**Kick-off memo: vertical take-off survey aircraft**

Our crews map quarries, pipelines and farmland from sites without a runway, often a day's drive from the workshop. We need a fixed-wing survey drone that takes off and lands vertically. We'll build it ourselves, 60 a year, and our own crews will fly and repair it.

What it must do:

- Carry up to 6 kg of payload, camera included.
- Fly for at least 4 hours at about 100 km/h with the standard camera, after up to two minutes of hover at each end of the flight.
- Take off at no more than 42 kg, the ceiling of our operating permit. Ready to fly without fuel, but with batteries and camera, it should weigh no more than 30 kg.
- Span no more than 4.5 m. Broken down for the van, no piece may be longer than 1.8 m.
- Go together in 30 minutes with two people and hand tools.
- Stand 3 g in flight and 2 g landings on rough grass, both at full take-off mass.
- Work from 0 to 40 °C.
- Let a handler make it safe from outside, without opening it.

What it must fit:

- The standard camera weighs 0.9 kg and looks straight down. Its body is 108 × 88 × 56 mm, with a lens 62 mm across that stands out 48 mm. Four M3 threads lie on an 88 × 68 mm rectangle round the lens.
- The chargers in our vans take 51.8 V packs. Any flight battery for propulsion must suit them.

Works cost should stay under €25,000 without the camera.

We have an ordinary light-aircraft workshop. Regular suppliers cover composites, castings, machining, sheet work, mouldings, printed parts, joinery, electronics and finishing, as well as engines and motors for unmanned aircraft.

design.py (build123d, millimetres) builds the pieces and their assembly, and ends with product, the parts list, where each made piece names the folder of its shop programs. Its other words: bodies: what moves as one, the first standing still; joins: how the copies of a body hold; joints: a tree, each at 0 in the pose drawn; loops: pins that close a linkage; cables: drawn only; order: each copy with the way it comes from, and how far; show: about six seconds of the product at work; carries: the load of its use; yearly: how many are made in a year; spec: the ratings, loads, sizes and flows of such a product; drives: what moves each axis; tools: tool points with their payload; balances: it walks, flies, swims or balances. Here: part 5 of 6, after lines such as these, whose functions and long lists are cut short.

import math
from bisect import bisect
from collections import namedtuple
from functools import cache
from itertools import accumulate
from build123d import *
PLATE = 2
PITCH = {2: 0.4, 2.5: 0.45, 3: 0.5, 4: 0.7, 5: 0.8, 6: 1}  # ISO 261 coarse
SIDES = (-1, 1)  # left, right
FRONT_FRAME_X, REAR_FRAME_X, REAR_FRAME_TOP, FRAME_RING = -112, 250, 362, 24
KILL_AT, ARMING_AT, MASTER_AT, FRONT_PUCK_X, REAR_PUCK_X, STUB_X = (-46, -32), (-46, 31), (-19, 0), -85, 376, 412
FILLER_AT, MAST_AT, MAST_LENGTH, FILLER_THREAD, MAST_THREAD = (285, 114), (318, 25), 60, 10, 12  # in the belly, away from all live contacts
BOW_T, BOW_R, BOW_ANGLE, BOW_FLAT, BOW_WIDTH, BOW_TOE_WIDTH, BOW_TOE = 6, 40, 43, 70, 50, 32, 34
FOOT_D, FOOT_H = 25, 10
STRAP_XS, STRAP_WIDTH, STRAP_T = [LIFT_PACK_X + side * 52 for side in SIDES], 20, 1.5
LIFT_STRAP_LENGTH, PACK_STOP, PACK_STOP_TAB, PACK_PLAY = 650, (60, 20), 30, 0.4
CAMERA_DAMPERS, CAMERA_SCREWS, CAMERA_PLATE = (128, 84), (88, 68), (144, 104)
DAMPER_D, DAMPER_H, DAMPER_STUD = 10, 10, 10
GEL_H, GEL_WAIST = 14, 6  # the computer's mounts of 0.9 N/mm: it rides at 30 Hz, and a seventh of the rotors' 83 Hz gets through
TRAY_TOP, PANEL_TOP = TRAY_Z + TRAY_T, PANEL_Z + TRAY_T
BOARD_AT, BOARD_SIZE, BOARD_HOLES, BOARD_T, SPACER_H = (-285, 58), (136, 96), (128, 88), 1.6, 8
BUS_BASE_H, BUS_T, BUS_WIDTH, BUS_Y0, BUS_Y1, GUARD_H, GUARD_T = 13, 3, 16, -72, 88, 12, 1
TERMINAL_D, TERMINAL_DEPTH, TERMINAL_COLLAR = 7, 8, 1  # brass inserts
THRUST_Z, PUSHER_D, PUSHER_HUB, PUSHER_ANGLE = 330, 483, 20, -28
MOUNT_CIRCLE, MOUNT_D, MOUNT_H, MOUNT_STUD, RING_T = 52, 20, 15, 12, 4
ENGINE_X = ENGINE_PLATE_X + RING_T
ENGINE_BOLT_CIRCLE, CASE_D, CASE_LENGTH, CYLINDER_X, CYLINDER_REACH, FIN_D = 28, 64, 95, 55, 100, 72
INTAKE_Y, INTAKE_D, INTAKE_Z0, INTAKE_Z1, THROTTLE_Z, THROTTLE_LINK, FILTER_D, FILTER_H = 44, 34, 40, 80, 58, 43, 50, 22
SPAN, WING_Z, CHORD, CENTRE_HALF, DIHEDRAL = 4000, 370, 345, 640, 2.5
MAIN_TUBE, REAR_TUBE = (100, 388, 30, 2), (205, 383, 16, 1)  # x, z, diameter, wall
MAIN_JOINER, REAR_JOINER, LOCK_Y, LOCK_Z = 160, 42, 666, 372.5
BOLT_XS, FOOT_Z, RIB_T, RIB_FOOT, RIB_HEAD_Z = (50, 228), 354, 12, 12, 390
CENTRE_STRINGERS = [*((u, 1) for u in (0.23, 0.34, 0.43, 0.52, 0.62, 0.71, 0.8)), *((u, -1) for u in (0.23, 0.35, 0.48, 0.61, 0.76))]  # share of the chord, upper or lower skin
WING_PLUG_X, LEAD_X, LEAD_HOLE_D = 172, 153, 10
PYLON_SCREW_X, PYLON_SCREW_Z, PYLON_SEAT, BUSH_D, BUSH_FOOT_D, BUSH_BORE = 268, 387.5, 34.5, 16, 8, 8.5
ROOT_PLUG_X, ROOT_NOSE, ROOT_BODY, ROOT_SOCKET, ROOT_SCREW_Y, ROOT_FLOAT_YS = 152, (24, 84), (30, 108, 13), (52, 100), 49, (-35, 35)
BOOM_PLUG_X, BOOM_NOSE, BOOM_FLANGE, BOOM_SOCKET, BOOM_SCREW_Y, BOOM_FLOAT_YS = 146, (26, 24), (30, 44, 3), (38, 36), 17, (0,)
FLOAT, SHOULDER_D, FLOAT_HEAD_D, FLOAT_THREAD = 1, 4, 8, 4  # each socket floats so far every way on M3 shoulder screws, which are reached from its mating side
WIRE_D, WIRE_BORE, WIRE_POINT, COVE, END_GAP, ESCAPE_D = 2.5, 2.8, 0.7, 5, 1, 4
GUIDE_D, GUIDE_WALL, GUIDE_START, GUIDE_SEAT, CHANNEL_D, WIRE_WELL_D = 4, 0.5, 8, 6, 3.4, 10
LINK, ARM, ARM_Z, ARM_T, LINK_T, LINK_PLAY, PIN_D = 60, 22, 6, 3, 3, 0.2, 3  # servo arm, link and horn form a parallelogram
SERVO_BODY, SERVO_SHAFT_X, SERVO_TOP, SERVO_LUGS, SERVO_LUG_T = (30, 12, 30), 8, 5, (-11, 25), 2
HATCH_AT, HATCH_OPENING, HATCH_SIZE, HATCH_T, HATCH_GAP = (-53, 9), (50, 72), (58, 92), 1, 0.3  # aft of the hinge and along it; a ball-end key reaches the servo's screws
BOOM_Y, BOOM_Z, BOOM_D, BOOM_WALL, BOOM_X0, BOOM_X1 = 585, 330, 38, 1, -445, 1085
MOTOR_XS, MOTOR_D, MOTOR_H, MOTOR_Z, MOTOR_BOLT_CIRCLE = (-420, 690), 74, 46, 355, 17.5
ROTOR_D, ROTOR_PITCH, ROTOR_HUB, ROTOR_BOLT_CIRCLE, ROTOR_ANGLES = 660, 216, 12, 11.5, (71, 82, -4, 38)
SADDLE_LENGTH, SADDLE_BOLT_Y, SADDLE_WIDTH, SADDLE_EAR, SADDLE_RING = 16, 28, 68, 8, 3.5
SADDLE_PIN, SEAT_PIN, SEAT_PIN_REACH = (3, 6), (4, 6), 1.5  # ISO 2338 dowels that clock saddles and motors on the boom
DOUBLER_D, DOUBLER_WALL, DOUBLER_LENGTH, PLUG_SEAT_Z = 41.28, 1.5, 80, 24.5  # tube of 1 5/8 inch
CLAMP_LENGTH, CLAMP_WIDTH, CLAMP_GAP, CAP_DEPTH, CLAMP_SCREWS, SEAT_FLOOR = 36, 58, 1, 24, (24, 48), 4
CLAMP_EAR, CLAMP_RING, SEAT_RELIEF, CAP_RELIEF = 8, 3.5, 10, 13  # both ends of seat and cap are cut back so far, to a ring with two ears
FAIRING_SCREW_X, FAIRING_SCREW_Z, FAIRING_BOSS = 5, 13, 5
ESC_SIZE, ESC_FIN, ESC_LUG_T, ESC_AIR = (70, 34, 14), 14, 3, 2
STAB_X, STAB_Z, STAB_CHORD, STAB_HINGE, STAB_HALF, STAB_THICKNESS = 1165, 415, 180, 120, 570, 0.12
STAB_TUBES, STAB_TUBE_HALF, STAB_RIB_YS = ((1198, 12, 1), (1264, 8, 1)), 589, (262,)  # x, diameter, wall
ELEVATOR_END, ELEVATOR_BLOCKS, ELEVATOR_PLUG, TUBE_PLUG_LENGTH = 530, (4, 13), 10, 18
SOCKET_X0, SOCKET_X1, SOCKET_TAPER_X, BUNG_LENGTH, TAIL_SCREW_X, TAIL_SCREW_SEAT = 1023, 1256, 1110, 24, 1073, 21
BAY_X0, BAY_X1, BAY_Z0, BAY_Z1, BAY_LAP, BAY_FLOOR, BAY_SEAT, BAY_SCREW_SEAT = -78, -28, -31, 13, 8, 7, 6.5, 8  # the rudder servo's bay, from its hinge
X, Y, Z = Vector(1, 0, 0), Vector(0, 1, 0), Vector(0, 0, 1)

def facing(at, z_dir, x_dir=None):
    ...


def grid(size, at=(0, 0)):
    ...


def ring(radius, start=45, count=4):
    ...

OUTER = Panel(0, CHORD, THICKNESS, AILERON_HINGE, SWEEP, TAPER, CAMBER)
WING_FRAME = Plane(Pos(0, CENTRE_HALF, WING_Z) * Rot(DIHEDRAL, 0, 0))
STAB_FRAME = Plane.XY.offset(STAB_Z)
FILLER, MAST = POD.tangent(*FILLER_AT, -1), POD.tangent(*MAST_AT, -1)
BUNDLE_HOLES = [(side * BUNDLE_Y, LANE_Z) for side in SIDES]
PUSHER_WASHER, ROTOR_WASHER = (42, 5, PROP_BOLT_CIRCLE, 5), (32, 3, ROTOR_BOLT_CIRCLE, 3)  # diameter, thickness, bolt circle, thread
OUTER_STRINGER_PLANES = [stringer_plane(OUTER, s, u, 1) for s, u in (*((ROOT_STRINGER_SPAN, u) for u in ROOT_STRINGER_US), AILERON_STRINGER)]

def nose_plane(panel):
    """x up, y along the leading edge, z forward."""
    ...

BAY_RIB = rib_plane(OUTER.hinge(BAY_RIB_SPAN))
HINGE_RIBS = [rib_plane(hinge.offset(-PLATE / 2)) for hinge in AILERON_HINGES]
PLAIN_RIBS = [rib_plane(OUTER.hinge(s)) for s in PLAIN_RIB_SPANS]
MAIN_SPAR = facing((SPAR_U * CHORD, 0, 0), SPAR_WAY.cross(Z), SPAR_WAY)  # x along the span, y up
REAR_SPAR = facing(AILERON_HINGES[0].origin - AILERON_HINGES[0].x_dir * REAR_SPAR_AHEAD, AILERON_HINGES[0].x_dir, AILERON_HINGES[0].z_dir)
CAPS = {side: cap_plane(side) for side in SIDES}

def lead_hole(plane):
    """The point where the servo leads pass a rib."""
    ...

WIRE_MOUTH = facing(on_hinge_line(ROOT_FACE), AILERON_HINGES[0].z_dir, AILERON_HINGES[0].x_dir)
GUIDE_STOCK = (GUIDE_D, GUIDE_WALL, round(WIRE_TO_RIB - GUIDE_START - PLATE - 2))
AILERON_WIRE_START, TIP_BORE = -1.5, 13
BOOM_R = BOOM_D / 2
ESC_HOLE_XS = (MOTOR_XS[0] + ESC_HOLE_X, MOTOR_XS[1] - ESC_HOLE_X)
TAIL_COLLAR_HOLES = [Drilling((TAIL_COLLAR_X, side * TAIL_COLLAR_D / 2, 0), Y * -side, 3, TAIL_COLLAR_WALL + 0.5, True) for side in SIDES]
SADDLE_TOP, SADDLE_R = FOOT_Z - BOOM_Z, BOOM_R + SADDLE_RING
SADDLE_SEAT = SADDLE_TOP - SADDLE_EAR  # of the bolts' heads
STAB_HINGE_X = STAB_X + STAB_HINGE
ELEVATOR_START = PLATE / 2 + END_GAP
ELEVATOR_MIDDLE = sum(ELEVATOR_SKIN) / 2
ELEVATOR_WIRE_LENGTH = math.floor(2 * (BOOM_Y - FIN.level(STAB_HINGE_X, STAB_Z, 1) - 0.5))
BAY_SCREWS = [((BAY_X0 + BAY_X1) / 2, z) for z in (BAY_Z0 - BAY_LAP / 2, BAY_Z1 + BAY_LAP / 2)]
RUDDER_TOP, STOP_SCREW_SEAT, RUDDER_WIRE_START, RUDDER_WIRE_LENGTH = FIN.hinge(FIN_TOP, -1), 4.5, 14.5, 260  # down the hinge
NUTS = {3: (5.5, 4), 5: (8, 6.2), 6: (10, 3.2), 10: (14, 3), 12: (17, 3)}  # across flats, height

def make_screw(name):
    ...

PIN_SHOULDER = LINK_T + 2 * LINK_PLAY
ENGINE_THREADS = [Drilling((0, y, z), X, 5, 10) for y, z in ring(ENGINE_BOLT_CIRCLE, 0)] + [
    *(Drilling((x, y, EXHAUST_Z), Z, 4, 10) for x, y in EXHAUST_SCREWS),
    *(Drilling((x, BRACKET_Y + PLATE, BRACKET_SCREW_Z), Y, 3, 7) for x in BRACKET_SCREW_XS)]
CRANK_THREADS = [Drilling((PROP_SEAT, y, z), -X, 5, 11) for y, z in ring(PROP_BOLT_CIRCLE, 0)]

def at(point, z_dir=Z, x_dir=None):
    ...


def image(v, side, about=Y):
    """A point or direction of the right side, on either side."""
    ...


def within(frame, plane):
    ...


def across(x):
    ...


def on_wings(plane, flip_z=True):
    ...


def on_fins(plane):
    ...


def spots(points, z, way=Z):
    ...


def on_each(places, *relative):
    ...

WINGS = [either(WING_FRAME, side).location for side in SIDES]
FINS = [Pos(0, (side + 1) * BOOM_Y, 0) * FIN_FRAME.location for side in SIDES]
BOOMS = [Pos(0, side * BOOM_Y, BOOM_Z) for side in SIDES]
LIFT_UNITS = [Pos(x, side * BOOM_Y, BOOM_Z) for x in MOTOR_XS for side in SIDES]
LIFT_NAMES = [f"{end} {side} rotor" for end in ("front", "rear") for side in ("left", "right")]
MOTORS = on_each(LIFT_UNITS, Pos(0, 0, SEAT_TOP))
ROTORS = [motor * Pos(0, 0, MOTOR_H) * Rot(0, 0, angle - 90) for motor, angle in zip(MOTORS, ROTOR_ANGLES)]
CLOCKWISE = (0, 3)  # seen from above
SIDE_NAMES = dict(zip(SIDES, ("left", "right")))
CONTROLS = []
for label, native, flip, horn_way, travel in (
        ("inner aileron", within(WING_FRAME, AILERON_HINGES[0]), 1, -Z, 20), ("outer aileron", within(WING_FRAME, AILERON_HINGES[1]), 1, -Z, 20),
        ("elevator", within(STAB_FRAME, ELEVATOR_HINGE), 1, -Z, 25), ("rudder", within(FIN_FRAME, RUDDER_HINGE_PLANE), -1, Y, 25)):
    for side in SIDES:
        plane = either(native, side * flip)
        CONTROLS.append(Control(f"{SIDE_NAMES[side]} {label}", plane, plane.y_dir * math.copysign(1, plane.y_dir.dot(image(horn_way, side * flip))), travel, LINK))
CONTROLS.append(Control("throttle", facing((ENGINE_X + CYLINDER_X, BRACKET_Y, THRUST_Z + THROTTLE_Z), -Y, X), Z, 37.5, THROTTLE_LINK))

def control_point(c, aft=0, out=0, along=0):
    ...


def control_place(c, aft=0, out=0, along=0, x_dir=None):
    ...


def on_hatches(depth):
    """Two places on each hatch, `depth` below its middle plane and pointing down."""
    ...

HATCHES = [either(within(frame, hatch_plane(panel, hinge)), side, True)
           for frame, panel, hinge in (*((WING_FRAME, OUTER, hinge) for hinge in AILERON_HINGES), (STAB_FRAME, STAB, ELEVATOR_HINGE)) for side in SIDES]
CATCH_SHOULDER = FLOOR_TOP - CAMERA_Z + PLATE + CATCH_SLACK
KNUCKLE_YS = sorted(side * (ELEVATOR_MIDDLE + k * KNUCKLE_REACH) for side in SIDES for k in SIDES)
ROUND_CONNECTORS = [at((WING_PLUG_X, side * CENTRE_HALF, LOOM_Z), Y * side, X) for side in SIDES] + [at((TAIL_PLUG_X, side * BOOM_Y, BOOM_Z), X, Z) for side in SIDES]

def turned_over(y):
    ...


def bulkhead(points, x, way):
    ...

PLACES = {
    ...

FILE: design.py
    **{name: ROUND_CONNECTORS for name in ("Socket", "Plug")},
    # outer wings
    **{f"{SIDE_NAMES[side].title()} {name}": [place] for side, place in zip(SIDES, WINGS) for name in ("upper skin", "lower skin", "root rib", "wing tip", "inner aileron", "outer aileron")},
    "Joiner sleeve": [Pos(MAIN_TUBE[0], side * (CENTRE_HALF + 0.5 + MAIN_JOINER / 2), MAIN_TUBE[1]) for side in SIDES],
    "Main spar": on_wings(MAIN_SPAR),
    "Rear spar": on_wings(REAR_SPAR),
    "Spar cap": [place for side in SIDES for place in on_wings(CAPS[side], False)],
    "Outer stringer": [place for plane in OUTER_STRINGER_PLANES for place in on_wings(plane)],
    **{f"{SIDE_NAMES[side].title()} nose strip": [place] for side, place in zip(SIDES, on_wings(nose_plane(OUTER), False))},
    "Bay rib": on_wings(BAY_RIB),
    "Inner hinge rib": on_wings(HINGE_RIBS[0]),
    "Rib grommet": on_wings(facing(lead_hole(HINGE_RIBS[0]) - HINGE_RIBS[0].z_dir * (PLATE / 2), HINGE_RIBS[0].z_dir), False) + bulkhead(BUNDLE_HOLES, REAR_FRAME_X, 1),
    "Outer hinge rib": on_wings(HINGE_RIBS[1]),
    "Inner plain rib": on_wings(PLAIN_RIBS[0]),
    "Outer plain rib": on_wings(PLAIN_RIBS[1]),
    "Aileron wire": on_wings(WIRE_MOUTH.offset(AILERON_WIRE_START), False),
    "Wire guide": on_each(on_wings(WIRE_MOUTH.offset(GUIDE_START + GUIDE_STOCK[2] / 2), False), Rot(90, 0, 0)),
    "Lock insert": spots([(REAR_TUBE[0], side * LOCK_Y) for side in SIDES], LOCK_Z + 25.5),
    "Lock screw": spots([(REAR_TUBE[0], side * LOCK_Y) for side in SIDES], LOCK_Z, -Z),
    # booms
    **{name: BOOMS for name in ("Boom", "Boom doubler", "Tail collar", "Pylon nose", "Pylon tail")},
    "Boom saddle": on_each(BOOMS, *map(across, BOLT_XS)),
    "Boom bolt": on_each(BOOMS, *spots([(x, k * SADDLE_BOLT_Y) for x in BOLT_XS for k in SIDES], SADDLE_SEAT, -Z)),
    "Saddle dowel": on_each(BOOMS, *(at((x, SADDLE_R, 0), -Y) for x in BOLT_XS)),
    "Plug seat": on_each(BOOMS, Pos(BOOM_PLUG_X, 0, 0)),
    "Boom plug": on_each(BOOMS, Pos(BOOM_PLUG_X, 0, PLUG_SEAT_Z)),
    **{name: on_each(BOOMS, *spots([(BOOM_PLUG_X, k * BOOM_SCREW_Y) for k in SIDES], PLUG_SEAT_Z + rise)) for name, rise in (("Seat insert", 0), ("Boom plug screw", BOOM_FLANGE[2]))},
    "Pylon insert": on_each(BOOMS, Pos(PYLON_SCREW_X, 0, PYLON_SEAT)),
    "Collar screw": on_each(BOOMS, *(at(hole.at, -hole.along) for hole in TAIL_COLLAR_HOLES)),
    "Motor dowel": on_each(LIFT_UNITS, Pos(0, 0, BOOM_R - SEAT_PIN_REACH)),
    "Boom grommet": on_each(BOOMS, *(Pos(x, 0, 0) for x in ESC_HOLE_XS)),
    "Boom bung": on_each(BOOMS, at((BOOM_X1, 0, 0), -X, Z)),
    **{name: LIFT_UNITS for name in ("Motor seat", "Clamp cap")},
    "Clamp screw": on_each(LIFT_UNITS, *spots(grid(CLAMP_SCREWS), -CLAMP_EAR, -Z)),
    "Motor stator": MOTORS,
    "Motor screw": on_each(MOTORS, *spots(ring(MOTOR_BOLT_CIRCLE), -SEAT_FLOOR, -Z)),
    "Motor bell": on_each(ROTORS, Pos(0, 0, -MOTOR_H)),
    "Rotor CW": [place for k, place in enumerate(ROTORS) if k in CLOCKWISE],
    "Rotor CCW": [place for k, place in enumerate(ROTORS) if k not in CLOCKWISE],
    "Rotor washer": on_each(ROTORS, Pos(0, 0, ROTOR_HUB)),
    "Rotor screw": on_each(ROTORS, *spots(ring(ROTOR_BOLT_CIRCLE, 0), ROTOR_HUB + ROTOR_WASHER[1])),
    "Speed controller": on_each(LIFT_UNITS, Pos(0, 0, -CAP_DEPTH)),
    "Controller screw": on_each(LIFT_UNITS, *spots([(0, side * CLAMP_SCREWS[1] / 2) for side in SIDES], -CAP_DEPTH - ESC_LUG_T, -Z)),
    **{f"{end} fairing {side}": LIFT_UNITS[k:k + 2] for end, k in (("Front", 0), ("Rear", 2)) for side in SIDE_NAMES.values()},
    "Fairing screw": on_each(LIFT_UNITS, *(at((k * FAIRING_SCREW_X, side * (CLAMP_WIDTH / 2 + FAIRING_BOSS), FAIRING_SCREW_Z), Y * side) for side in SIDES for k in SIDES)),
    # tail
    **{name: [STAB_FRAME.location] for name in ("Stabiliser upper skin", "Stabiliser lower skin")},
    "Stabiliser front tube": [Pos(STAB_TUBES[0][0], 0, STAB_Z)],
    "Stabiliser rear tube": [Pos(STAB_TUBES[1][0], 0, STAB_Z)],
    "Tube plug": [at((STAB_TUBES[0][0], side * STAB_TUBE_HALF, STAB_Z), Y * -side) for side in SIDES],
    "Stabiliser hinge rib": [at((0, k * (ELEVATOR_END + END_GAP + PLATE / 2), STAB_Z), -Y, X) for k in (-1, 0, 1)],
    "Stabiliser rib": [at((0, y, STAB_Z), -Y, X) for y in sorted(side * y for y in STAB_RIB_YS for side in SIDES)],
    "Stabiliser knuckle": [at((0, y, STAB_Z), -Y, X) for y in KNUCKLE_YS],
    "Elevator guide": [Pos(STAB_HINGE_X, side * ELEVATOR_MIDDLE, STAB_Z) for side in SIDES],
    "Elevator skin": [place for side in SIDES for place in (turned_over(side * ELEVATOR_MIDDLE), Pos(0, side * ELEVATOR_MIDDLE, STAB_Z))],
    "Elevator root": [Pos(0, -ELEVATOR_START, STAB_Z), turned_over(ELEVATOR_START)],
    "Elevator end": [turned_over(-ELEVATOR_END), Pos(0, ELEVATOR_END, STAB_Z)],
    "Elevator wire": [at((STAB_HINGE_X, -ELEVATOR_WIRE_LENGTH / 2, STAB_Z), Y)],
    **{f"{SIDE_NAMES[side].title()} {name}": [place] for side, place in zip(SIDES, FINS) for name in ("fin", "rudder", "fin hatch")},
    "Ventral fin": FINS,
    "Rudder wire": on_fins(RUDDER_TOP.offset(RUDDER_WIRE_START)),
    "Wire stop screw": on_fins(facing(RUDDER_TOP.offset(STOP_SCREW_SEAT).origin, -RUDDER_TOP.z_dir)),
    "Hatch screw": [control_place(c, x, BAY_SCREW_SEAT, z) * at((0, 0, 0), Y * c.horn.dot(c.hinge.y_dir)) for c in CONTROLS[6:8] for x, z in BAY_SCREWS],
    "Fin screw": [at((STAB_TUBES[0][0], side * (BOOM_Y + 9), STAB_Z), Y * side) for side in SIDES],

    "Tail screw": on_each(BOOMS, *(at((TAIL_SCREW_X, side * TAIL_SCREW_SEAT, 0), Y * side) for side in SIDES)),
    # servos and linkages
    "Servo": [control_place(c, -c.link) for c in CONTROLS],
    "Servo hatch": [hatch.location for hatch in HATCHES],
    "Hatch lug": on_hatches(-HATCH_T / 2),
    "Servo hatch screw": on_hatches(HATCH_T / 2),
    "Servo arm": [control_place(c, -c.link, x_dir=c.horn) for c in CONTROLS],
    "Servo screw": [control_place(c, lug - c.link, 0, SERVO_LUG_T) for c in CONTROLS[:6] + CONTROLS[8:] for lug in SERVO_LUGS],
    "Rudder servo screw": [control_place(c, lug - c.link, 0, SERVO_LUG_T) for c in CONTROLS[6:8] for lug in SERVO_LUGS],
    "Horn": [control_place(c, along=ARM_Z, x_dir=c.horn) for c in CONTROLS[:8]],
    "Link": [control_place(c, -c.link, ARM, ARM_Z + ARM_T + LINK_PLAY) for c in CONTROLS[:8]],
    "Throttle link": [control_place(c, -c.link, ARM, ARM_Z + ARM_T + LINK_PLAY) for c in CONTROLS[8:]],
    "Link pin": [control_place(c, aft, ARM, ARM_Z + ARM_T) for c in CONTROLS for aft in (-c.link, 0)],
}
SCREWS = {  # those that go into metal are set with medium threadlocker
    "Canopy screw": "ISO7380 M3x8", "Deck screw": "ISO7380 M3x8", "Rail screw": "ISO4762 M4x10", "Strut screw": "ISO7380 M4x10", "Leg screw": "ISO7380 M4x12", "Bow screw": "ISO7380 M6x20",
    "Socket screw": "ISO7380 M3x5", "Damper screw": "ISO7380 M3x6", "Camera screw": "ISO7380 M3x8", "Post screw": "ISO7380 M4x10", "Board screw": "ISO7380 M3x6",
    "Unit screw": "ISO7380 M3x5", "Base screw": "ISO4762 M3x16", "Mount screw": "ISO4762 M5x10", "Engine screw": "ISO4762 M5x12",
    "Silencer screw": "ISO4762 M4x12", "Bracket screw": "ISO4762 M3x8", "Pusher screw": "ISO4762 M5x35", "Wing bolt": "ISO4762 M5x50", "Lock screw": "ISO4762 M4x25",
    "Boom bolt": "ISO4762 M5x20", "Clamp screw": "ISO4762 M4x16", "Motor screw": "ISO4762 M4x10", "Rotor screw": "ISO4762 M3x20", "Controller screw": "ISO4762 M3x10",
    "Fairing screw": "ISO7380 M3x10", "Hatch screw": "TAPPING 2.2x9.5", "Fin screw": "ISO7380 M4x16", "Tail screw": "ISO7380 M4x12", "Servo screw": "ISO4762 M2x4",
    "Rudder servo screw": "TAPPING 2.2x9.5", "Servo hatch screw": "TAPPING 2.2x9.5", "Wire stop screw": "TAPPING 3.5x9.5",
    "Belly hatch screw": "ISO7380 M3x8", "Bridge screw": "ISO7380 M3x8", "Ignition screw": "ISO7380 M3x6", "Guard screw": "ISO7380 M3x6", "Boom plug screw": "ISO7380 M3x8",
    "Pylon screw": "ISO7380 M4x30", "Collar screw": "ISO7380 M3x5", "Loom screw": "TAPPING 2.2x9.5"}


def copies(name, part=None):
    part = make_screw(SCREWS[name]) if part is None else part
    return [place * part for place in PLACES[name]]


# ================================================================ pieces
WHITE, BLACK = "#e4e6ee paint", "#1c1c1e paint"
MADE = [  # material, finish, pieces
    ("PET", WHITE, ["Belly", "Deck", "Rear cover"]),
    ("PC", WHITE, ["Canopy", "Elevator skin", "Servo hatch", *(f"{part} {side} skin" for part in ("Centre", "Left", "Right", "Stabiliser") for side in ("upper", "lower"))]),
    ("PC", "clear", ["Bus guard", "Centre nose strip", "Left nose strip", "Right nose strip"]),
    ("PA12", WHITE, ["Nose cap", "Belly hatch", "Wing fairing", "Pylon nose", "Pylon tail", "Elevator root", "Elevator end", "Ventral fin", *(f"{end} fairing {side}" for end in ("Front", "Rear") for side in ("left", "right")),
                     *(f"{side} {part}" for side in ("Left", "Right") for part in ("root rib", "wing tip", "inner aileron", "outer aileron", "fin", "rudder", "fin hatch"))]),
    ("PA12", "grey plastic", ["Canopy lug", "Tail lug", "Belly lug", "Hatch lug", "Plug seat", "Wing bush", "Filler pad", "Mast pad", "Loom comb", "Loom clamp"]),
    ("plywood", "plywood", ["Nose former", "Bay former", "Floor", "Front cradle", "Rear cradle", "Centre rib", "End rib"]),
    ("spruce", "spruce", ["Centre stringer", "Outer stringer"]),
    ("plywood", "plywood", ["Bay rib", "Inner plain rib", "Outer plain rib", "Main spar", "Rear spar", "Stabiliser rib", "Pack stop"]),
    ("aluminium 7075-T6", "#2e2e32 anodised aluminium", [
        "Front frame", "Rear frame", "Firewall", "Engine shelf", "Switch panel", "Avionics tray", "Camera plate", "Landing bow", "Boom", "Main tube", "Rear tube", "Joiner sleeve", "Spar cap",
        "Inner hinge rib", "Outer hinge rib", "Stabiliser hinge rib", "Stabiliser front tube", "Stabiliser rear tube", "Horn", "Wing rail", "Panel bridge",
        "Plug bridge", "Root bridge", "Socket bridge", "Boom doubler", "Stabiliser knuckle", "Socket plate", "Catch strip"]),
    ("aluminium 6061-T6", "#2e2e32 anodised aluminium", ["Rotor washer", "Pusher washer", "Motor seat", "Clamp cap", "Tail collar"]),
    ("aluminium 6061-T6", "anodised aluminium", [
        "Wire guide", "Elevator guide", "Firewall strut", "Tray post", "Leg block", "Damping ring", "Engine plate", "Throttle bracket", "Pod rib", "Boom rib", "Boom saddle", "Boom bung", "Tube plug"]),
    ("stainless steel 304", "stainless steel", ["Aileron wire", "Elevator wire", "Rudder wire"]),
    ("copper", "copper", ["Plus bar", "Minus bar"]),
    ("phenolic laminate", "brown plastic", ["Bus base", "Wiring tray"]),
    ("HDPE", "#e8e4d2 plastic", ["Fuel tank"]),
    ("foam", "black foam", ["Tank pad", "Rail pad"]),
    ("FR4", "green", ["Power board"])]


def thread(d, start, end, male=False, pitch=None):
    return {"male": male, "d": d, "pitch": pitch or PITCH[d], "from": list(start), "to": list(end)}


def threads_of(holes):
    return [thread(h.d, h.at, Vector(h.at) + Vector(h.along) * h.depth) for h in holes]


def stud(d, length, pitch=None):
    return thread(d, (0, 0, 0), (0, 0, -length), True, pitch)


def bought(name, finish, material, grams, *threads):
    return {"bought": name, "finish": finish, "material": material, "grams": grams, **({"threads": list(threads)} if threads else {})}


LIFT_MOTOR = "brushless outrunner motor, stator 66 x 30, 170 rpm/V, 59 V, 21 kgf, 5.5 kW peak"
PETROL_ENGINE = "two-stroke opposed twin petrol engine 70 cc, 4.8 kW, with air filters, crank and head temperature sensors and starter-generator 58 V 500 W, 7.4 N m at 100 A"
SERVO = "wing servo 30 x 12 x 30, 18 to 32 V, 1.1 A at stall, metal gears, 2 N m, with arm and a locking socket for its lead"
ROUND_CONNECTOR = "keyed floating blind-mate circular connector 14 mm, 8 pins, 5 A"
MASTER = "sealed rotary master switch 30 V 20 A with detents and bar knob"
BOOM_CONNECTOR = "keyed floating blind-mate connector, 4 power pins 120 A and 12 signal pins 3 A"
ROOT_CONNECTOR = "keyed floating blind-mate connector, 8 power pins 120 A and 32 signal pins 3 A"
ARMING = "sealed anti-spark arming connector 60 V, two circuits of 180 A, 300 A peak, panel socket and loop plug"
BOUGHT = {
    **{name: {"bought": size} for name, size in SCREWS.items()},
    "Lug insert": {"bought": "INSERT M3x4"}, "Lock insert": {"bought": "INSERT M4x6"}, "Damper nut": {"bought": "ISO10511 M3"}, "Mount nut": {"bought": "ISO7040 M5"},
    "Antenna nut": {"bought": "ISO4035 M6"},
    "Seat insert": {"bought": "INSERT M3x4"}, "Pylon insert": {"bought": "INSERT M4x6"},
    **{name: {"bought": f"ISO2338 {d}x{length}"} for name, (d, length) in (("Saddle dowel", SADDLE_PIN), ("Motor dowel", SEAT_PIN))},
    "Float screw": bought("shoulder screw 4 x 3.2, M3", "stainless steel", "stainless steel", 1.4, stud(3, FLOAT_THREAD)),
    "Bus screw": bought("terminal screw M5 x 12 with captive conical spring washer", "zinc steel", "steel", 4, stud(5, 10.6)),
    "Terminal insert": bought("knurled press-in insert M5 with collar", "brass", "brass", 2, thread(5, (0, 0, TERMINAL_COLLAR), (0, 0, 0.2 - TERMINAL_DEPTH))),
    "Panel nut": bought("panel nut M10 x 1", "steel", "brass", 2, thread(10, (0, 0, 0), (0, 0, NUTS[10][1]), pitch=1)),
    "Mast nut": bought("panel nut M12 x 1", "steel", "brass", 3, thread(MAST_THREAD, (0, 0, 0), (0, 0, NUTS[MAST_THREAD][1]), pitch=1)),
    "Canopy latch": bought("wing-head panel fastener M3", "#4a4e52 plastic", "PA6", 2, stud(3, 8)),
    "Foot": bought("rubber buffer 25 x 10 with M5 stud", "black rubber", "rubber", 9, thread(5, (0, 0, FOOT_H), (0, 0, FOOT_H + BOW_T), True)),
    "Tank stopper": bought("expanding fuel tank stopper for a 25 mm hole, NBR, with feed and filler nipples and clunk", "black rubber", "rubber NBR", 28),
    "Vent valve": bought("open tank vent and overflow, 7 mm bore, with roll-over ball and no float, in an NBR bung for a 14 mm hole", "black rubber", "rubber NBR", 16),
    "Level sender": bought("capacitive fuel level sender 5 V in an NBR bung for a 14 mm hole", "black rubber", "rubber NBR", 30),
    "Vent mast": bought("overboard vent mast M12 x 1 for an 8 mm hose", "aluminium", "aluminium", 8, stud(MAST_THREAD, 9, 1)),
    "Fuel filter": bought("in-line petrol filter, 3 mm bore", "aluminium", "aluminium", 12),
    "Grommet": bought("rubber grommet 14, NBR", "black rubber", "rubber NBR", 1), "Rib grommet": bought("rubber grommet 10", "black rubber", "rubber", 0.5),
    "Boom grommet": bought("rubber grommet 22 for a 1 mm wall", "black rubber", "rubber", 1),
    "Sender grommet": bought("rubber grommet 6, NBR", "black rubber", "rubber NBR", 0.3),
    **{name: bought("rubber U edge strip, NBR, cut to length", "black rubber", "rubber NBR", grams) for name, grams in (("Front window strip", 5), ("Cradle strip", 6))},
    "Cable tie": bought("cable tie 4 x 100", "black plastic", "PA6", 0.5),
    "Pitot tube": bought("pitot-static tube 6 mm", "aluminium", "aluminium", 10),
    "Airspeed sensor": bought("differential pressure airspeed sensor 5 V", "black plastic", "ABS", 10),
    "Kill switch": bought("sealed latching push switch, one breaking and one making contact, 30 V 3 A", "black rubber", "PA6", 14, stud(10, 12, 1)),
    "Master switch": bought(MASTER, "#55585c paint", "aluminium", 14, stud(10, 12, 1)), "Master knob": bought(MASTER, "#55585c plastic", "PA6", 5),
    "Filler valve": bought("self-sealing quick-connect fuel filler valve", "#55585c paint", "aluminium", 10, stud(FILLER_THREAD, 9, 1)),
    "Arming socket": bought(ARMING, "black plastic", "PA6", 55), "Arming plug": bought(ARMING, "#3c3c40 plastic", "PA6", 40),
    "GNSS antenna": bought("adhesive GNSS puck 44 mm with receiver and compass, 5 V, CAN", "white plastic", "ASA", 28),
    "Stub antenna": bought("stub antenna 2.4 GHz, bulkhead mount", "black rubber", "TPE", 8, stud(6, 9)),
    "Whip antenna": bought("data link whip antenna 1.4 GHz, bulkhead mount", "#d8d8c8 plastic", "ASA", 14, stud(6, 11)),
    "Lift pack": bought("lithium polymer battery 51.8 V 8 Ah 45C with socket, 250 A fuse, thermistor and a protection board that balances and reports volts, amps and heat by CAN", "#2a62c8 plastic", "lithium polymer", 2275),
    "Pack plug": bought("keyed battery plug, 2 power pins 180 A, 300 A peak, and 4 signal pins", "#d8b020 plastic", "PA6", 30),
    "Avionics pack": bought("lithium polymer battery 22.2 V 4.5 Ah with socket, protection board, 30 A fuse and thermistor", "#2a62c8 plastic", "lithium polymer", 590),
    "Avionics plug": bought("keyed battery plug, 2 pins 30 A", "#d8b020 plastic", "PA6", 4),
    "Lift strap": bought(f"hook-and-loop cinch strap {STRAP_WIDTH} x {LIFT_STRAP_LENGTH} with buckle", "black fabric", "fabric", 17), "Avionics strap": bought("hook-and-loop strap 20 x 250", "black fabric", "fabric", 6),
    "Damper": bought("rubber vibration mount 10 x 10, M3 stud and thread", "black rubber", "rubber", 2, stud(3, DAMPER_STUD), thread(3, (0, 0, DAMPER_H), (0, 0, 0.45 * DAMPER_H))),
    "Gel mount": bought("silicone gel vibration mount 10 x 14, 0.9 N/mm, for 15 to 40 g, M3 stud and thread", "#b8c4cc rubber", "silicone", 2, stud(3, DAMPER_STUD), thread(3, (0, 0, GEL_H), (0, 0, GEL_H - 5))),
    "Rubber mount": bought("fail-safe silicone engine mount 20 x 15, M5 stud and thread", "black rubber", "silicone", 14, stud(5, MOUNT_STUD), thread(5, (0, 0, MOUNT_H), (0, 0, 0.45 * MOUNT_H))),
    "Catch screw": bought(f"shoulder screw 4 x {CATCH_SHOULDER}, M3", "stainless steel", "stainless steel", 3, stud(3, FLOAT_THREAD)),
    "Camera": bought("mapping camera 61 MP with 40 mm lens, 24 V 12 W", "#26262a paint", "aluminium", 900, *(thread(3, (x, y, 0), (x, y, 8)) for x, y in grid(CAMERA_SCREWS))),
    "Spacer": bought("hexagon spacer M3 x 8, stud and thread", "brass", "brass", 1.5, stud(3, 5), thread(3, (0, 0, SPACER_H), (0, 0, 2))),
    "Guard spacer": bought("nylon hexagon spacer M3 x 12, stud and thread", "white plastic", "PA6", 0.4, stud(3, 5), thread(3, (0, 0, GUARD_H), (0, 0, GUARD_H - 6))),
    "Flight computer": bought("flight controller 5 V 5 W with two redundant supply inputs, inertial units, barometer, a receiver input, two CAN ports and current-limited sensor outlets", "aluminium", "aluminium", 105),
    "Radio": bought("data link radio 24 V 8 W", "#26262a paint", "aluminium", 70),
    "Receiver": bought("remote control receiver 2.4 GHz, 5 V 0.5 W, with serial output, a servo output for the remote stop and a socket for its antenna", "black plastic", "ABS", 14),
    "Rectifier": bought("starter-generator controller, 80 V in, 100 A for a start, 500 W regulated to 58 V for the lift packs and a 25 V 8 A charger, CAN", "aluminium", "aluminium", 220),
    "Ignition box": bought("sealed twin capacitor ignition 6 to 12 V 6 W with a speed limiter at 7500 rpm and speed and head temperature outputs", "steel", "steel", 130),
    "Lift fuse": bought("MIDI bolt-down fuse 70 V 125 A slow", "#d890a8 plastic", "copper", 6), "Starter fuse": bought("MIDI bolt-down fuse 70 V 60 A slow", "#d8c040 plastic", "copper", 6),
    **{name: bought(f"right-angle crimp lug {area} mm2, M5", "tin", "copper", grams) for name, area, grams in (("Pack lug", 16, 6), ("Cable lug", 10, 4), ("Starter lug", 6, 3))},
    "Engine": bought(PETROL_ENGINE, "aluminium", "aluminium", 1500, *threads_of(ENGINE_THREADS)),
    "Crankshaft": bought(PETROL_ENGINE, "blackened steel", "steel", 380, *threads_of(CRANK_THREADS)),
    "Generator stator": bought(PETROL_ENGINE, "copper", "copper", 260), "Generator drum": bought(PETROL_ENGINE, "#38383c paint", "steel", 260),
    "Carburettor": bought(PETROL_ENGINE, "#7a4632 paint", "aluminium", 85), "Throttle shaft": bought(PETROL_ENGINE, "steel", "steel", 24, thread(2.5, (ARM, 0, ARM_Z + ARM_T), (ARM, 0, ARM_Z))),
    "Air filter": bought(PETROL_ENGINE, "#e0b494 paint", "aluminium", 30),
    "Plug cap": bought("screened spark plug cap", "black rubber", "silicone", 14),
    "Silencer": bought("two-into-one canister silencer for a 70 cc twin", "#3a3634 paint", "stainless steel", 230),
    "Pusher": bought("wide-blade carbon pusher propeller 19 x 16", "#1e2420 paint", "carbon fibre", 140),
    **{f"Rotor {hand}": bought(f"carbon propeller 26 x 8.5 {hand}", "#66666e paint", "carbon fibre", 95) for hand in ("CW", "CCW")},
    "Motor stator": bought(LIFT_MOTOR, "copper", "copper", 630, *(thread(4, (x, y, 0), (x, y, 7)) for x, y in ring(MOTOR_BOLT_CIRCLE))),
    "Motor bell": bought(LIFT_MOTOR, BLACK, "steel", 320, *(thread(3, (x, y, MOTOR_H), (x, y, MOTOR_H - 7)) for x, y in ring(ROTOR_BOLT_CIRCLE, 0))),
    "Speed controller": bought("finned brushless speed controller 80 V 120 A with input capacitors, rotor parking and telemetry", "#26262a paint", "aluminium", 110),
    "Socket": bought(ROUND_CONNECTOR, "black plastic", "PA6", 6), "Plug": bought(ROUND_CONNECTOR, "black plastic", "PA6", 5),
    "Boom socket": bought(BOOM_CONNECTOR, "#d8b020 plastic", "PA6", 45),
    "Boom plug": bought(BOOM_CONNECTOR, "#d8b020 plastic", "PA6", 28),
    "Root socket": bought(ROOT_CONNECTOR, "#d8b020 plastic", "PA6", 110),
    "Root plug": bought(ROOT_CONNECTOR, "#d8b020 plastic", "PA6", 80, *(thread(3, (0, side * ROOT_SCREW_Y, 0), (0, side * ROOT_SCREW_Y, -7)) for side in SIDES)),
    "Servo": bought(SERVO, "#b02020 paint", "aluminium", 32), "Servo arm": bought(SERVO, "aluminium", "aluminium", 3, thread(2.5, (ARM, 0, ARM_Z + ARM_T), (ARM, 0, ARM_Z))),
    "Link": bought(f"threaded steel pushrod with two nylon rod ends, {LINK} between centres", "white plastic", "PA6", 3), "Throttle link": bought(f"pushrod with two bronze rod ends, {THROTTLE_LINK} between centres", "bronze", "bronze", 3),
    "Link pin": bought("shoulder screw 3 x 3.4, M2.5", "stainless steel", "stainless steel", 0.6, stud(2.5, ARM_T))}


def named(name, *numbers):
    return [f"{name}-{k}" for k in numbers or range(1, len(PLACES[name]) + 1)]


def batch(name, k, size):
    """The k-th set of `size` copies, counted from 0."""
    return named(name)[k * size:(k + 1) * size]


# ================================================================ what moves
ROTOR_COPIES = ["Rotor CW-1", "Rotor CCW-1", "Rotor CCW-2", "Rotor CW-2"]
SURFACES = [[f"{side} {which} aileron-1"] for which in ("inner", "outer") for side in ("Left", "Right")] + [
    [f"Elevator end-{k + 1}", f"Elevator root-{k + 1}", f"Elevator guide-{k + 1}", *batch("Elevator skin", k, 2)] for k in (0, 1)] + [
    [f"{side} rudder-1", f"Rudder wire-{k + 1}", f"Wire stop screw-{k + 1}"] for k, side in enumerate(("Left", "Right"))]
LINKS = named("Link") + named("Throttle link")
BODIES = {"frame": ["Belly-1"], "pusher": ["Crankshaft-1", "Generator drum-1", "Pusher-1", "Pusher washer-1", *named("Pusher screw")]}
JOINTS = [{"name": "pusher", "type": "hinge", "on": "frame", "moves": "pusher", "at": [ENGINE_X + CYLINDER_X, 0, THRUST_Z], "axis": [1, 0, 0]}]
DRIVES = [{"joint": "pusher", "by": ["Engine-1", "Crankshaft-1"], "rated": 6, "peak": 7.5, "speed": 45000}]  # the petrol engine, direct
BODIES["master knob"] = ["Master knob-1"]
JOINTS.append({"name": "master switch", "type": "hinge", "on": "frame", "moves": "master knob", "at": [*MASTER_AT, PANEL_TOP], "axis": [0, 0, -1], "range": [0, 90], "holds_by": ["Master switch-1", "Master knob-1"]})
LOOPS = []
for k, name in enumerate(LIFT_NAMES):
    BODIES[name] = [f"Motor bell-{k + 1}", ROTOR_COPIES[k], f"Rotor washer-{k + 1}", *batch("Rotor screw", k, 4)]
    JOINTS.append({"name": name, "type": "hinge", "on": "frame", "moves": name, "at": list(MOTORS[k].position + Z * (MOTOR_H / 2)), "axis": [0, 0, -1 if k in CLOCKWISE else 1]})
    DRIVES.append({"joint": name, "by": [f"Motor stator-{k + 1}", f"Motor bell-{k + 1}"], "rated": 4, "peak": 6.7, "speed": 41000})
for k, c in enumerate(CONTROLS):
    arm, link, axis, eye = f"{c.name} servo", f"{c.name} link", list(c.hinge.z_dir), ARM_Z + ARM_T + PIN_SHOULDER / 2
    BODIES[c.name] = [*(SURFACES[k] + [f"Horn-{k + 1}"] if k < 8 else ["Throttle shaft-1"]), f"Link pin-{2 * k + 2}"]
    BODIES[arm], BODIES[link] = [f"Servo arm-{k + 1}", f"Link pin-{2 * k + 1}"], [LINKS[k]]
    JOINTS += [
        {"name": arm, "type": "hinge", "on": "frame", "moves": arm, "at": list(control_point(c, -c.link)), "axis": axis, "range": [-c.travel, c.travel]},
        {"name": link, "type": "hinge", "on": arm, "moves": link, "at": list(control_point(c, -c.link, ARM, eye)), "axis": axis},
        {"name": c.name, "type": "hinge", "on": "frame", "moves": c.name, "at": list(control_point(c)), "axis": axis}]
    LOOPS.append({"between": [link, c.name], "at": list(control_point(c, 0, ARM, eye)), "axis": axis})
    DRIVES.append({"joint": arm, "by": [f"Servo-{k + 1}", f"Servo arm-{k + 1}"], "rated": 1, "peak": 2, "speed": 400})


# ================================================================ joins
def joined(how, host, *others):
    return [[other, host, how] for other in others]


def paired(how, firsts, seconds):
    return [[a, b, how] for a, b in zip(firsts, seconds)]


CENTRE_RIBS = [copy for name in ("Pod rib", "Centre rib", "Boom rib", "End rib") for copy in named(name)]
COVER_LUGS = named("Canopy lug") + named("Tail lug") + named("Belly lug")
STAB_RIBS = named("Stabiliser hinge rib") + named("Stabiliser knuckle") + named("Stabiliser rib")
JOINS = [
    *joined("glue", "Belly-1", "Nose former-1", "Bay former-1", "Front frame-1", "Rear frame-1", "Firewall-1", "Floor-1", "Nose cap-1", "Front cradle-1", "Rear cradle-1", "Filler pad-1", "Mast pad-1", *COVER_LUGS),
    *paired("glue", named("GNSS antenna"), ["Deck-1", "Rear cover-1"]),
    *joined("glue", "Floor-1", "Nose former-1", "Bay former-1", "Front frame-1", *named("Pack stop")),
    *joined("glue", "Front frame-1", "Tank pad-1", "Front window strip-1"),
    *joined("glue", "Rear frame-1", "Engine shelf-1", "Tank pad-2"),
    *(join for bridge in named("Panel bridge") for join in joined("glue", bridge, "Switch panel-1", *named("Wing rail"))),
    *joined("snap", "Rear frame-1", *named("Rib grommet", 3, 4)),
    *paired("glue", named("Cradle strip"), ["Front cradle-1", "Rear cradle-1"]),
    *joined("glue", "Wiring tray-1", *named("Wing rail"), *named("Rail pad"), *named("Loom comb")),
    *(join for rail in named("Wing rail") for join in joined("glue", rail, *named("Loom comb"))),
    *joined("snap", "Wiring tray-1", "Sender grommet-1"),
    *joined("glue", "Firewall-1", "Engine shelf-1"),
    *joined("snap", "Firewall-1", *named("Grommet")),
    *joined("glue", "Nose cap-1", "Pitot tube-1"),
    *joined("glue", "Nose former-1", "Airspeed sensor-1"),
    *paired("press", named("Lug insert"), COVER_LUGS),  # melted in with a hot tip
    *joined("press", "Fuel tank-1", "Tank stopper-1", "Vent valve-1", "Level sender-1"),  # each expanded by its own screw
    *joined("press", "Bus base-1", *named("Terminal insert")),
    *paired("press", named("Motor dowel"), named("Motor seat")),
    *paired("press", named("Saddle dowel"), named("Boom saddle")),
    *paired("press", named("Pack plug") + ["Avionics plug-1"], named("Lift pack") + ["Avionics pack-1"]),  # held by their sprung contacts, and pulled by hand
    *joined("press", "Arming socket-1", "Arming plug-1"),  # held by its sprung contacts, and pulled by hand
    *joined("tie", "Cable tie-1", "Fuel filter-1", "Firewall strut-2"),
    *(join for strap in named("Lift strap") for join in joined("tie", strap, "Floor-1", *named("Lift pack"))),  # straps close by hook and loop
    *(join for strap in named("Avionics strap") for join in joined("tie", strap, "Avionics tray-1", "Avionics pack-1")),
    *joined("glue", "Floor-1", *named("Catch strip")),
    *joined("press", "Engine-1", *named("Plug cap")),
    *(join for host in ("Main tube-1", "Rear tube-1", "Centre upper skin-1", "Centre lower skin-1") for join in joined("glue", host, *CENTRE_RIBS)),
    *joined("glue", "Centre upper skin-1", "Centre lower skin-1", "Wing fairing-1"),
    *(join for host in ("Centre upper skin-1", "Centre lower skin-1") for join in joined("glue", host, "Centre nose strip-1", *named("Wing bush"))),
    *(join for k, (_, side) in enumerate(CENTRE_STRINGERS) for join in joined("glue", f"Centre {'upper' if side > 0 else 'lower'} skin-1", *batch("Centre stringer", k, 2))),
    *joined("glue", "Root bridge-1", *named("Pod rib")),
    *paired("glue", named("Socket plate"), named("End rib")),
    *paired("glue", named("Plug"), ["Left root rib-1", "Right root rib-1", "Left fin-1", "Right fin-1"]),
    *paired("glue", named("Horn"), [surface[0] for surface in SURFACES]),
    *(join for host in ("Stabiliser front tube-1", "Stabiliser rear tube-1", "Stabiliser upper skin-1", "Stabiliser lower skin-1") for join in joined("glue", host, *STAB_RIBS)),
    *joined("glue", "Stabiliser upper skin-1", "Stabiliser lower skin-1"),
    *joined("glue", "Stabiliser front tube-1", *named("Tube plug")),
    *joined("glue", "Stabiliser lower skin-1", *batch("Hatch lug", 2, 4)),
    *(join for k in range(4) for join in joined("clamp", f"Boom-{k % 2 + 1}", f"Motor seat-{k + 1}", f"Clamp cap-{k + 1}"))]
for k, side in enumerate(("Left", "Right"), 1):
    ribs = [f"{name}-{k}" for name in ("Bay rib", "Inner hinge rib", "Outer hinge rib", "Inner plain rib", "Outer plain rib")]
    inner, caps = [*ribs, f"Rear spar-{k}", f"{side} root rib-1", f"{side} wing tip-1", f"{side} nose strip-1"], named("Spar cap", k, k + 2)
    JOINS += [
        *joined("glue", f"{side} lower skin-1", f"{side} upper skin-1", *inner, caps[0], *batch("Hatch lug", k - 1, 2), *batch("Hatch lug", k + 1, 2)),
        *joined("glue", f"{side} upper skin-1", *inner, caps[1], *named("Outer stringer", k, k + 2, k + 4)),
        *joined("glue", f"Main spar-{k}", *ribs, *caps),
        *joined("glue", f"{side} root rib-1", f"Joiner sleeve-{k}", f"Main spar-{k}", *caps),
        *joined("glue", f"{side} root rib-1", f"Wire guide-{k}"),
        *joined("press", f"{side} root rib-1", f"Lock insert-{k}"),  # melted in with a hot tip
        *joined("glue", f"Socket bridge-{k}", *batch("Boom rib", k - 1, 2)),
        *joined("press", f"Plug seat-{k}", *batch("Seat insert", k - 1, 2)),  # melted in with a hot tip
        *joined("press", f"Pylon tail-{k}", f"Pylon insert-{k}"),  # melted in with a hot tip
        *joined("glue", f"Boom doubler-{k}", f"Plug seat-{k}"),
        *joined("glue", f"Elevator guide-{k}", f"Elevator root-{k}", f"Elevator end-{k}"),
        *joined("snap", f"Boom-{k}", *batch("Boom grommet", k - 1, 2)),
        *joined("snap", f"Inner hinge rib-{k}", f"Rib grommet-{k}"),
        *joined("glue", f"Boom-{k}", *batch("Boom saddle", k - 1, 2), f"Pylon nose-{k}", f"Pylon tail-{k}", f"Boom bung-{k}", f"Boom doubler-{k}", f"Tail collar-{k}"),
        *(join for skin_copy in batch("Elevator skin", k - 1, 2) for join in joined("glue", skin_copy, f"Elevator root-{k}", f"Elevator end-{k}")),
        *joined("glue", *batch("Elevator skin", k - 1, 2)),
        *joined("glue", f"{side} fin-1", f"Ventral fin-{k}")]


# ================================================================ order of assembly
def put(what, way=None, travel=60):
    """way: the side that it comes from, or a list of moves from its place outward."""
    step = {"put": [what] if isinstance(what, str) else list(what)}
    if isinstance(way, list):
        return [{**step, "path": [list(move) for move in way]}]
    return [step if way is None else {**step, "from": list(way), "travel": travel}]


def plane_of(copy):
    name, number = copy.rsplit("-", 1)
    return Plane(PLACES[name][int(number) - 1])


def axis_of(copy):
    return plane_of(copy).z_dir


def fit(what, travel=20, way=1):
    """Screws, nuts and the like, each along its own axis; those that come the same way go in one step."""
    batches = {}
    for copy in named(what) if isinstance(what, str) else what:
        batches.setdefault(tuple(round(v, 6) for v in axis_of(copy) * way), []).append(copy)
    return [step for direction, same in batches.items() for step in put(same, direction, travel)]


def module(name, way, travel, *stages):
    """Built aside, then fitted as one."""
    return [{"group": name, "steps": [step for stage in stages for step in stage]}, *put("@" + name, way, travel)]


def servo_with_screws(k, screws):
    return put([f"Servo-{k + 1}", f"Servo arm-{k + 1}"], CONTROLS[k].hinge.z_dir, 40) + fit(screws, 12)


def hatch_closed(k):
    screws = batch("Servo hatch screw", k, 2)
    return put(f"Servo hatch-{k + 1}", axis_of(screws[0]), 30) + fit(screws, 15)


def linked(k):
    return put(LINKS[k], CONTROLS[k].hinge.z_dir, 8) + fit(batch("Link pin", k, 2), 10)


def engine_unit():
    return module(
        "engine", X, 60,
        put([copy for name, piece in BOUGHT.items() if piece["bought"] == PETROL_ENGINE for copy in named(name)]),
        module("throttle servo", -Y, 6, put("Throttle bracket-1"), servo_with_screws(8, batch("Servo screw", 6, 2))), fit("Bracket screw"), linked(8),
        fit("Plug cap", 30), put("Silencer-1", -Z), fit("Silencer screw"),
        put("Engine plate-1", -X), fit("Engine screw"), fit(batch("Rubber mount", 1, 4)), fit(batch("Mount nut", 1, 4), 10),
        module("damping ring", -X, 60, put("Damping ring-1"), fit(batch("Rubber mount", 0, 4)), fit(batch("Mount nut", 0, 4), 10)), fit(batch("Mount screw", 1, 4)))


def pod_frame():
    return module(
        "pod frame", Z, 330,
        put("Front frame-1"), put(batch("Leg block", 0, 2), -X), fit(batch("Leg screw", 0, 4)), fit("Front window strip", 10), fit(["Tank pad-1"]),
        module(
            "wing seat", X, 30,
            put("Wiring tray-1"), put(named("Wing rail"), Z, 30), fit("Rail pad"), fit("Sender grommet", 10), fit("Loom comb"), put(named("Panel bridge"), Z, 30),
            module("switch panel", Z, 60, put("Switch panel-1"), put("Kill switch-1", Z), put(["Master switch-1", "Master knob-1"], Z), fit(batch("Panel nut", 0, 2), 30), put("Arming socket-1", Z), fit("Socket screw")),
            module("plug bridge", Z, 40, put("Plug bridge-1"), put("Root plug-1", -Z, 40), fit(named("Bridge screw", 5, 6))), fit(batch("Bridge screw", 0, 4))),
        fit(batch("Rail screw", 0, 4)),
        module("tank", -Z, 200, put("Fuel tank-1"), fit("Level sender", 170)),
        module(
            "rear frame", X, 60,
            put("Tank pad-2"), put("Rear frame-1", X), put(batch("Leg block", 1, 2), X), fit(batch("Leg screw", 1, 4)), fit(named("Rib grommet", 3, 4), 10),
            put(named("Firewall strut"), X), fit(batch("Strut screw", 0, 2))),
        fit(batch("Rail screw", 1, 4)), fit("Tank stopper", 30), fit("Vent valve", 30), put("Engine shelf-1", X, 30),
        put("Firewall-1", X), fit(batch("Strut screw", 1, 2)), fit("Grommet", 10), fit("Ignition box", 40), fit("Ignition screw"), put("Fuel filter-1", Z, 100), [{"put": ["Cable tie-1"], "in_place": "tied"}],
        module(
            "floor", -X, 30,
            put("Floor-1"), put("Bay former-1", -Z), put("Nose former-1", -X), put(named("Pack stop") + named("Catch strip"), Z, 20), fit("Airspeed sensor"), fit("Damper"), fit(batch("Damper nut", 0, 4)), fit("Whip antenna"), fit(batch("Antenna nut", 0, 2)),
            fit("Tray post"), fit(batch("Post screw", 0, 4))))


def avionics():
    return module(
        "avionics", Z, 150,
        put("Avionics tray-1"), fit("Spacer"), fit("Power board"), fit("Board screw"), fit("Gel mount"), fit(batch("Damper nut", 1, 4)), fit("Flight computer"), fit(batch("Damper screw", 1, 4)),
        fit("Radio"), fit("Receiver"), fit("Rectifier"), fit("Unit screw"), module("bus base", Z, 30, put("Bus base-1"), fit("Terminal insert")), fit("Base screw", 35), put(["Plus bar-1", "Minus bar-1"], Z),
        *map(fit, ("Lift fuse", "Starter fuse", "Pack lug", "Cable lug", "Starter lug", "Bus screw", "Guard spacer", "Bus guard", "Guard screw"))
    ) + fit(batch("Post screw", 1, 4)) + fit("Loom clamp") + fit("Loom screw")


def round_socket(k):
    return fit([f"Socket-{k + 1}"], 30) + fit(batch("Float screw", k, 2))


def stringers_in(copies_of):
    return [step for copy in copies_of for step in put(copy, plane_of(copy).y_dir, 20)]


def centre_wing():
    """Ribs and bridges are threaded on the main tube from the middle outward; the sockets go in from outside, once the wing is closed."""
    thread_on = lambda rib: put(rib, Y * math.copysign(1, plane_of(rib).origin.Y), 830 - abs(plane_of(rib).origin.Y))
    return module(
        "centre wing", Z, 100,
        put("Main tube-1"), thread_on("Pod rib-1"), put("Root bridge-1", Y, 30), *map(thread_on, ["Pod rib-2", *named("Centre rib", 2, 3, 1, 4), *named("Boom rib", 2, 3)]),
        *(put(f"Socket bridge-{k}", Y * side, 30) for k, side in enumerate(SIDES, 1)), *map(thread_on, named("Boom rib", 1, 4)),
        *(module(f"end rib {k}", Y * side, 190, put(f"End rib-{k}"), put(f"Socket plate-{k}", Y * -side, 20)) for k, side in enumerate(SIDES, 1)),
        put("Rear tube-1", Y, 1400), stringers_in(named("Centre stringer")),
        module("centre lower skin", -Z, 60, put("Centre lower skin-1"), put("Centre nose strip-1", Z, 30), put(named("Wing bush"), Z, 30)), put("Centre upper skin-1", Z), put("Wing fairing-1", Z),
        round_socket(0), round_socket(1), put(["Root socket-1", *named("Boom socket")], -Z, 45), fit(batch("Float screw", 1, 8), 45)
    ) + fit("Wing bolt", 80)


def boom_unit(k):
    n, stages = k + 1, []
    for unit, end in ((k, "Front"), (k + 2, "Rear")):
        u = unit + 1
        stages += [
            module(LIFT_NAMES[unit] + " motor", Z, 50, put(f"Motor seat-{u}"), fit([f"Motor dowel-{u}"]), put([f"Motor stator-{u}", f"Motor bell-{u}"], Z), fit(batch("Motor screw", unit, 4), 40)),
            put(f"Clamp cap-{u}", -Z), fit(batch("Clamp screw", unit, 4), 45), put(f"Speed controller-{u}", -Z), fit(batch("Controller screw", unit, 2)),
            put(f"{end} fairing left-{n}", -Y), put(f"{end} fairing right-{n}", Y), fit(batch("Fairing screw", unit, 4), 30)]
    return module(
        f"{SIDE_NAMES[SIDES[k]]} boom", -Z, 80,
        put(f"Boom-{n}"), put(f"Boom doubler-{n}", -X, 700), put(f"Boom saddle-{2 * n - 1}", -X, 520), put(f"Boom saddle-{2 * n}", X, 880), fit(batch("Saddle dowel", k, 2), 25, -1),
        module(f"plug seat {n}", Z, 40, put(f"Plug seat-{n}"), fit(batch("Seat insert", k, 2))), put(f"Boom plug-{n}", Z), fit(batch("Boom plug screw", k, 2)),
        put(f"Pylon nose-{n}", -X, 600), module(f"pylon tail {n}", X, 960, put(f"Pylon tail-{n}"), fit([f"Pylon insert-{n}"])), put(f"Tail collar-{n}", X, 110), fit(batch("Collar screw", k, 2)),
        put(f"Boom bung-{n}", X, 40), round_socket(k + 2), put(batch("Boom grommet", k, 2), -Z, 20), *stages
    ) + fit(batch("Boom bolt", k, 4), 60) + fit([f"Pylon screw-{n}"], 50)


def tail_unit():
    stages = []
    for k, (side, name) in enumerate(zip(SIDES, ("Left", "Right"))):
        n, rudder = k + 1, CONTROLS[6 + k]
        stages += [module(
            f"{name.lower()} fin", Y * side, 60,
            put(f"{name} fin-1"), put(f"Ventral fin-{n}", -Z), put(f"Plug-{n + 2}", -X, 90),
            module(f"{name.lower()} rudder servo", rudder.horn, 30, put(f"{name} fin hatch-1"), put([f"Servo-{7 + k}", f"Servo arm-{7 + k}"], [rudder.hinge.z_dir * 0.3, rudder.horn * -40]), fit(batch("Rudder servo screw", k, 2), 12)),
            fit(batch("Hatch screw", k, 2)),
            module(f"{name.lower()} rudder", [rudder.hinge.x_dir * 4.2, rudder.horn * 40], 0, put(f"{name} rudder-1"), put(f"Horn-{7 + k}", rudder.horn, 30)), fit([f"Rudder wire-{n}"], 300, -1), fit([f"Wire stop screw-{n}"]), linked(6 + k)),
            fit([f"Fin screw-{n}"], 25)]
    elevators = [module(
        f"{name} elevator", X, 40,
        module(f"elevator end {k + 1}", None, 0, put(f"Elevator end-{k + 1}"), put(f"Horn-{5 + k}", -Z, 30)), put(f"Elevator guide-{k + 1}", Y * -side, 20), put(f"Elevator root-{k + 1}", Y * -side, 20),
        put(f"Elevator skin-{2 * k + 1}", -Z), put(f"Elevator skin-{2 * k + 2}", Z)) for k, (side, name) in enumerate(SIDE_NAMES.items())]
    ribs = sorted(named("Stabiliser knuckle") + named("Stabiliser rib"), key=lambda rib: abs(plane_of(rib).origin.Y))
    servo_ribs = [module(f"elevator servo {k + 1}", Y * side, 80, put(f"Stabiliser hinge rib-{2 * k + 1}"), servo_with_screws(4 + k, batch("Servo screw", 4 + k, 2))) for k, side in enumerate(SIDES)]
    return module(
        "tail", X, 100,
        put("Stabiliser front tube-1"), fit("Tube plug", 30, -1), put("Stabiliser hinge rib-2", Y, 600),
        *(put(rib, Y * math.copysign(1, plane_of(rib).origin.Y), 480) for rib in ribs), *servo_ribs, put("Stabiliser rear tube-1", Y, 1200),
        put("Stabiliser lower skin-1", -Z), fit(batch("Hatch lug", 2, 4), 20, -1), put("Stabiliser upper skin-1", Z),
        *elevators, put("Elevator wire-1", Y, 1200), hatch_closed(4), hatch_closed(5), linked(4), linked(5), *stages
    ) + fit("Tail screw")


def outer_wing(k):
    side, n = SIDES[k], k + 1
    name, up, out = SIDE_NAMES[side].title(), image(WING_FRAME.z_dir, side), image(within(WING_FRAME, MAIN_SPAR).x_dir, side)
    ribs, ailerons, along_wire = [], [], axis_of(f"Aileron wire-{n}")
    for control, which in ((k, "inner"), (k + 2, "outer")):
        c = CONTROLS[control]
        ribs.append(module(f"{c.name} servo rib", up, 60, put(f"{which.title()} hinge rib-{n}"), servo_with_screws(control, batch("Servo screw", control, 2))))
        ailerons += [module(c.name, c.hinge.x_dir, 40, put(f"{name} {which} aileron-1"), put(f"Horn-{control + 1}", c.horn, 30)), hatch_closed(control)]
    return module(
        f"{name.lower()} wing", Y * side, 180,
        put(f"{name} lower skin-1"), fit(batch("Hatch lug", k, 2) + batch("Hatch lug", k + 2, 2), 20, -1), put([f"{name} nose strip-1", f"Spar cap-{n}"], up), put([f"Main spar-{n}", f"Rear spar-{n}"], up),
        put([f"Bay rib-{n}", f"Inner plain rib-{n}", f"Outer plain rib-{n}"], up), *ribs, fit([f"Rib grommet-{n}"], 10),
        module(f"{name.lower()} root rib", -out, 60, put(f"{name} root rib-1"), fit([f"Lock insert-{n}"]), put(f"Plug-{n}", Y * -side, 30), put(f"Joiner sleeve-{n}", Y * -side, 180)),
        put(f"Spar cap-{n + 2}", up), stringers_in(named("Outer stringer", n, n + 2, n + 4)),
        put(f"Wire guide-{n}", -along_wire, 440), put(f"{name} upper skin-1", up), put(f"{name} wing tip-1", along_wire, 40), *ailerons, put(f"Aileron wire-{n}", -along_wire, 1200), linked(k), linked(k + 2)
    ) + fit([f"Lock screw-{n}"], 40)

ORDER = [
    *put("Belly-1"), *put("Filler pad-1", -FILLER.z_dir, 20), *put("Mast pad-1", -MAST.z_dir, 20), *fit("Filler valve", 30), *fit("Vent mast", 30), *fit(["Panel nut-3"]), *fit("Mast nut"),
    *(step for k, end in enumerate(("Front", "Rear"), 1) for step in module(f"cradle {k}", Z, 130, put(f"{end} cradle-1"), put(f"Cradle strip-{k}", Z, 90))),
    *pod_frame(), *avionics(),
    *(step for k, lug in enumerate(COVER_LUGS, 1) for step in module(f"lug {k}", Z if lug not in named("Belly lug") else [Z * 3, plane_of(lug).x_dir * 30, Z * -40], 40, put(lug), fit([f"Lug insert-{k}"]))),
    *module("camera", -Z, 115, put("Camera-1"), put("Camera plate-1", -Z, 80), fit("Camera screw")), *fit(batch("Damper screw", 0, 4)), *fit("Catch screw", 30), *put("Belly hatch-1", -Z, 20), *fit("Belly hatch screw"),
    *module("nose", Z, 150, put("Nose cap-1"), fit("Pitot tube", 40)),
    *put(named("Landing bow"), -Z), *fit("Bow screw", 30), *put(named("Foot"), -Z, 20),
    *engine_unit(), *fit(batch("Mount screw", 0, 4)),
    *module("deck", Z, 160, put("Deck-1"), fit(["GNSS antenna-1"])), *fit(batch("Deck screw", 0, 6)),
    *centre_wing(), *boom_unit(0), *boom_unit(1), *tail_unit(), *outer_wing(0), *outer_wing(1),
    *module("rear cover", Z, 160, put("Rear cover-1"), fit(["GNSS antenna-2"]), fit("Stub antenna"), fit(["Antenna nut-3"])), *fit(named("Deck screw")[6:]),
    *put(ROTOR_COPIES, Z, 30), *fit("Rotor washer"), *fit("Rotor screw", 30),
    *put("Pusher-1", X, 40), *fit("Pusher washer"), *fit("Pusher screw", 45),
    *put("Lift pack-1", Z, 150), *put("Lift pack-2", Z, 150), *put("Avionics pack-1", Z, 130), {"put": named("Lift strap") + named("Avionics strap"), "in_place": "tied"},
    *fit("Pack plug"), *fit("Avionics plug"),
    *put("Canopy-1", Z, 160), *fit("Canopy screw"), *fit("Canopy latch"), *fit("Arming plug", 40)]


# ================================================================ cables and hoses
RED, DARK, LOOM, COAX, HOSE = "red rubber", "black rubber", "#3a3c40 plastic", "#8a6a48 plastic", "#d8c040 rubber"
MAIN_D, STARTER_D, PHASE_D, THIN_D = 8, 5.5, 4, 3  # silicone wire of 16 and 6 mm2; the motor's own sleeved winding ends of 5 mm2; PTFE wire of 4 mm2
LOOM_D, TAIL_LOOM_D, UNIT_LEAD_D, LEAD_D, HOSE_D, VENT_HOSE_D = 5, 4, 3, 2.5, 5, 11  # looms and leads are sheathed multicore; a servo lead has plus, minus and signal
CROSSING_Z, ARMING_ZS = 355, (372.5, 381.5)  # over the feeds; out of and into the arming socket
WING_LANES = {"feeds": (131, 138.5, 146, 153.5), "boom": 161, "wing": WING_PLUG_X}  # x
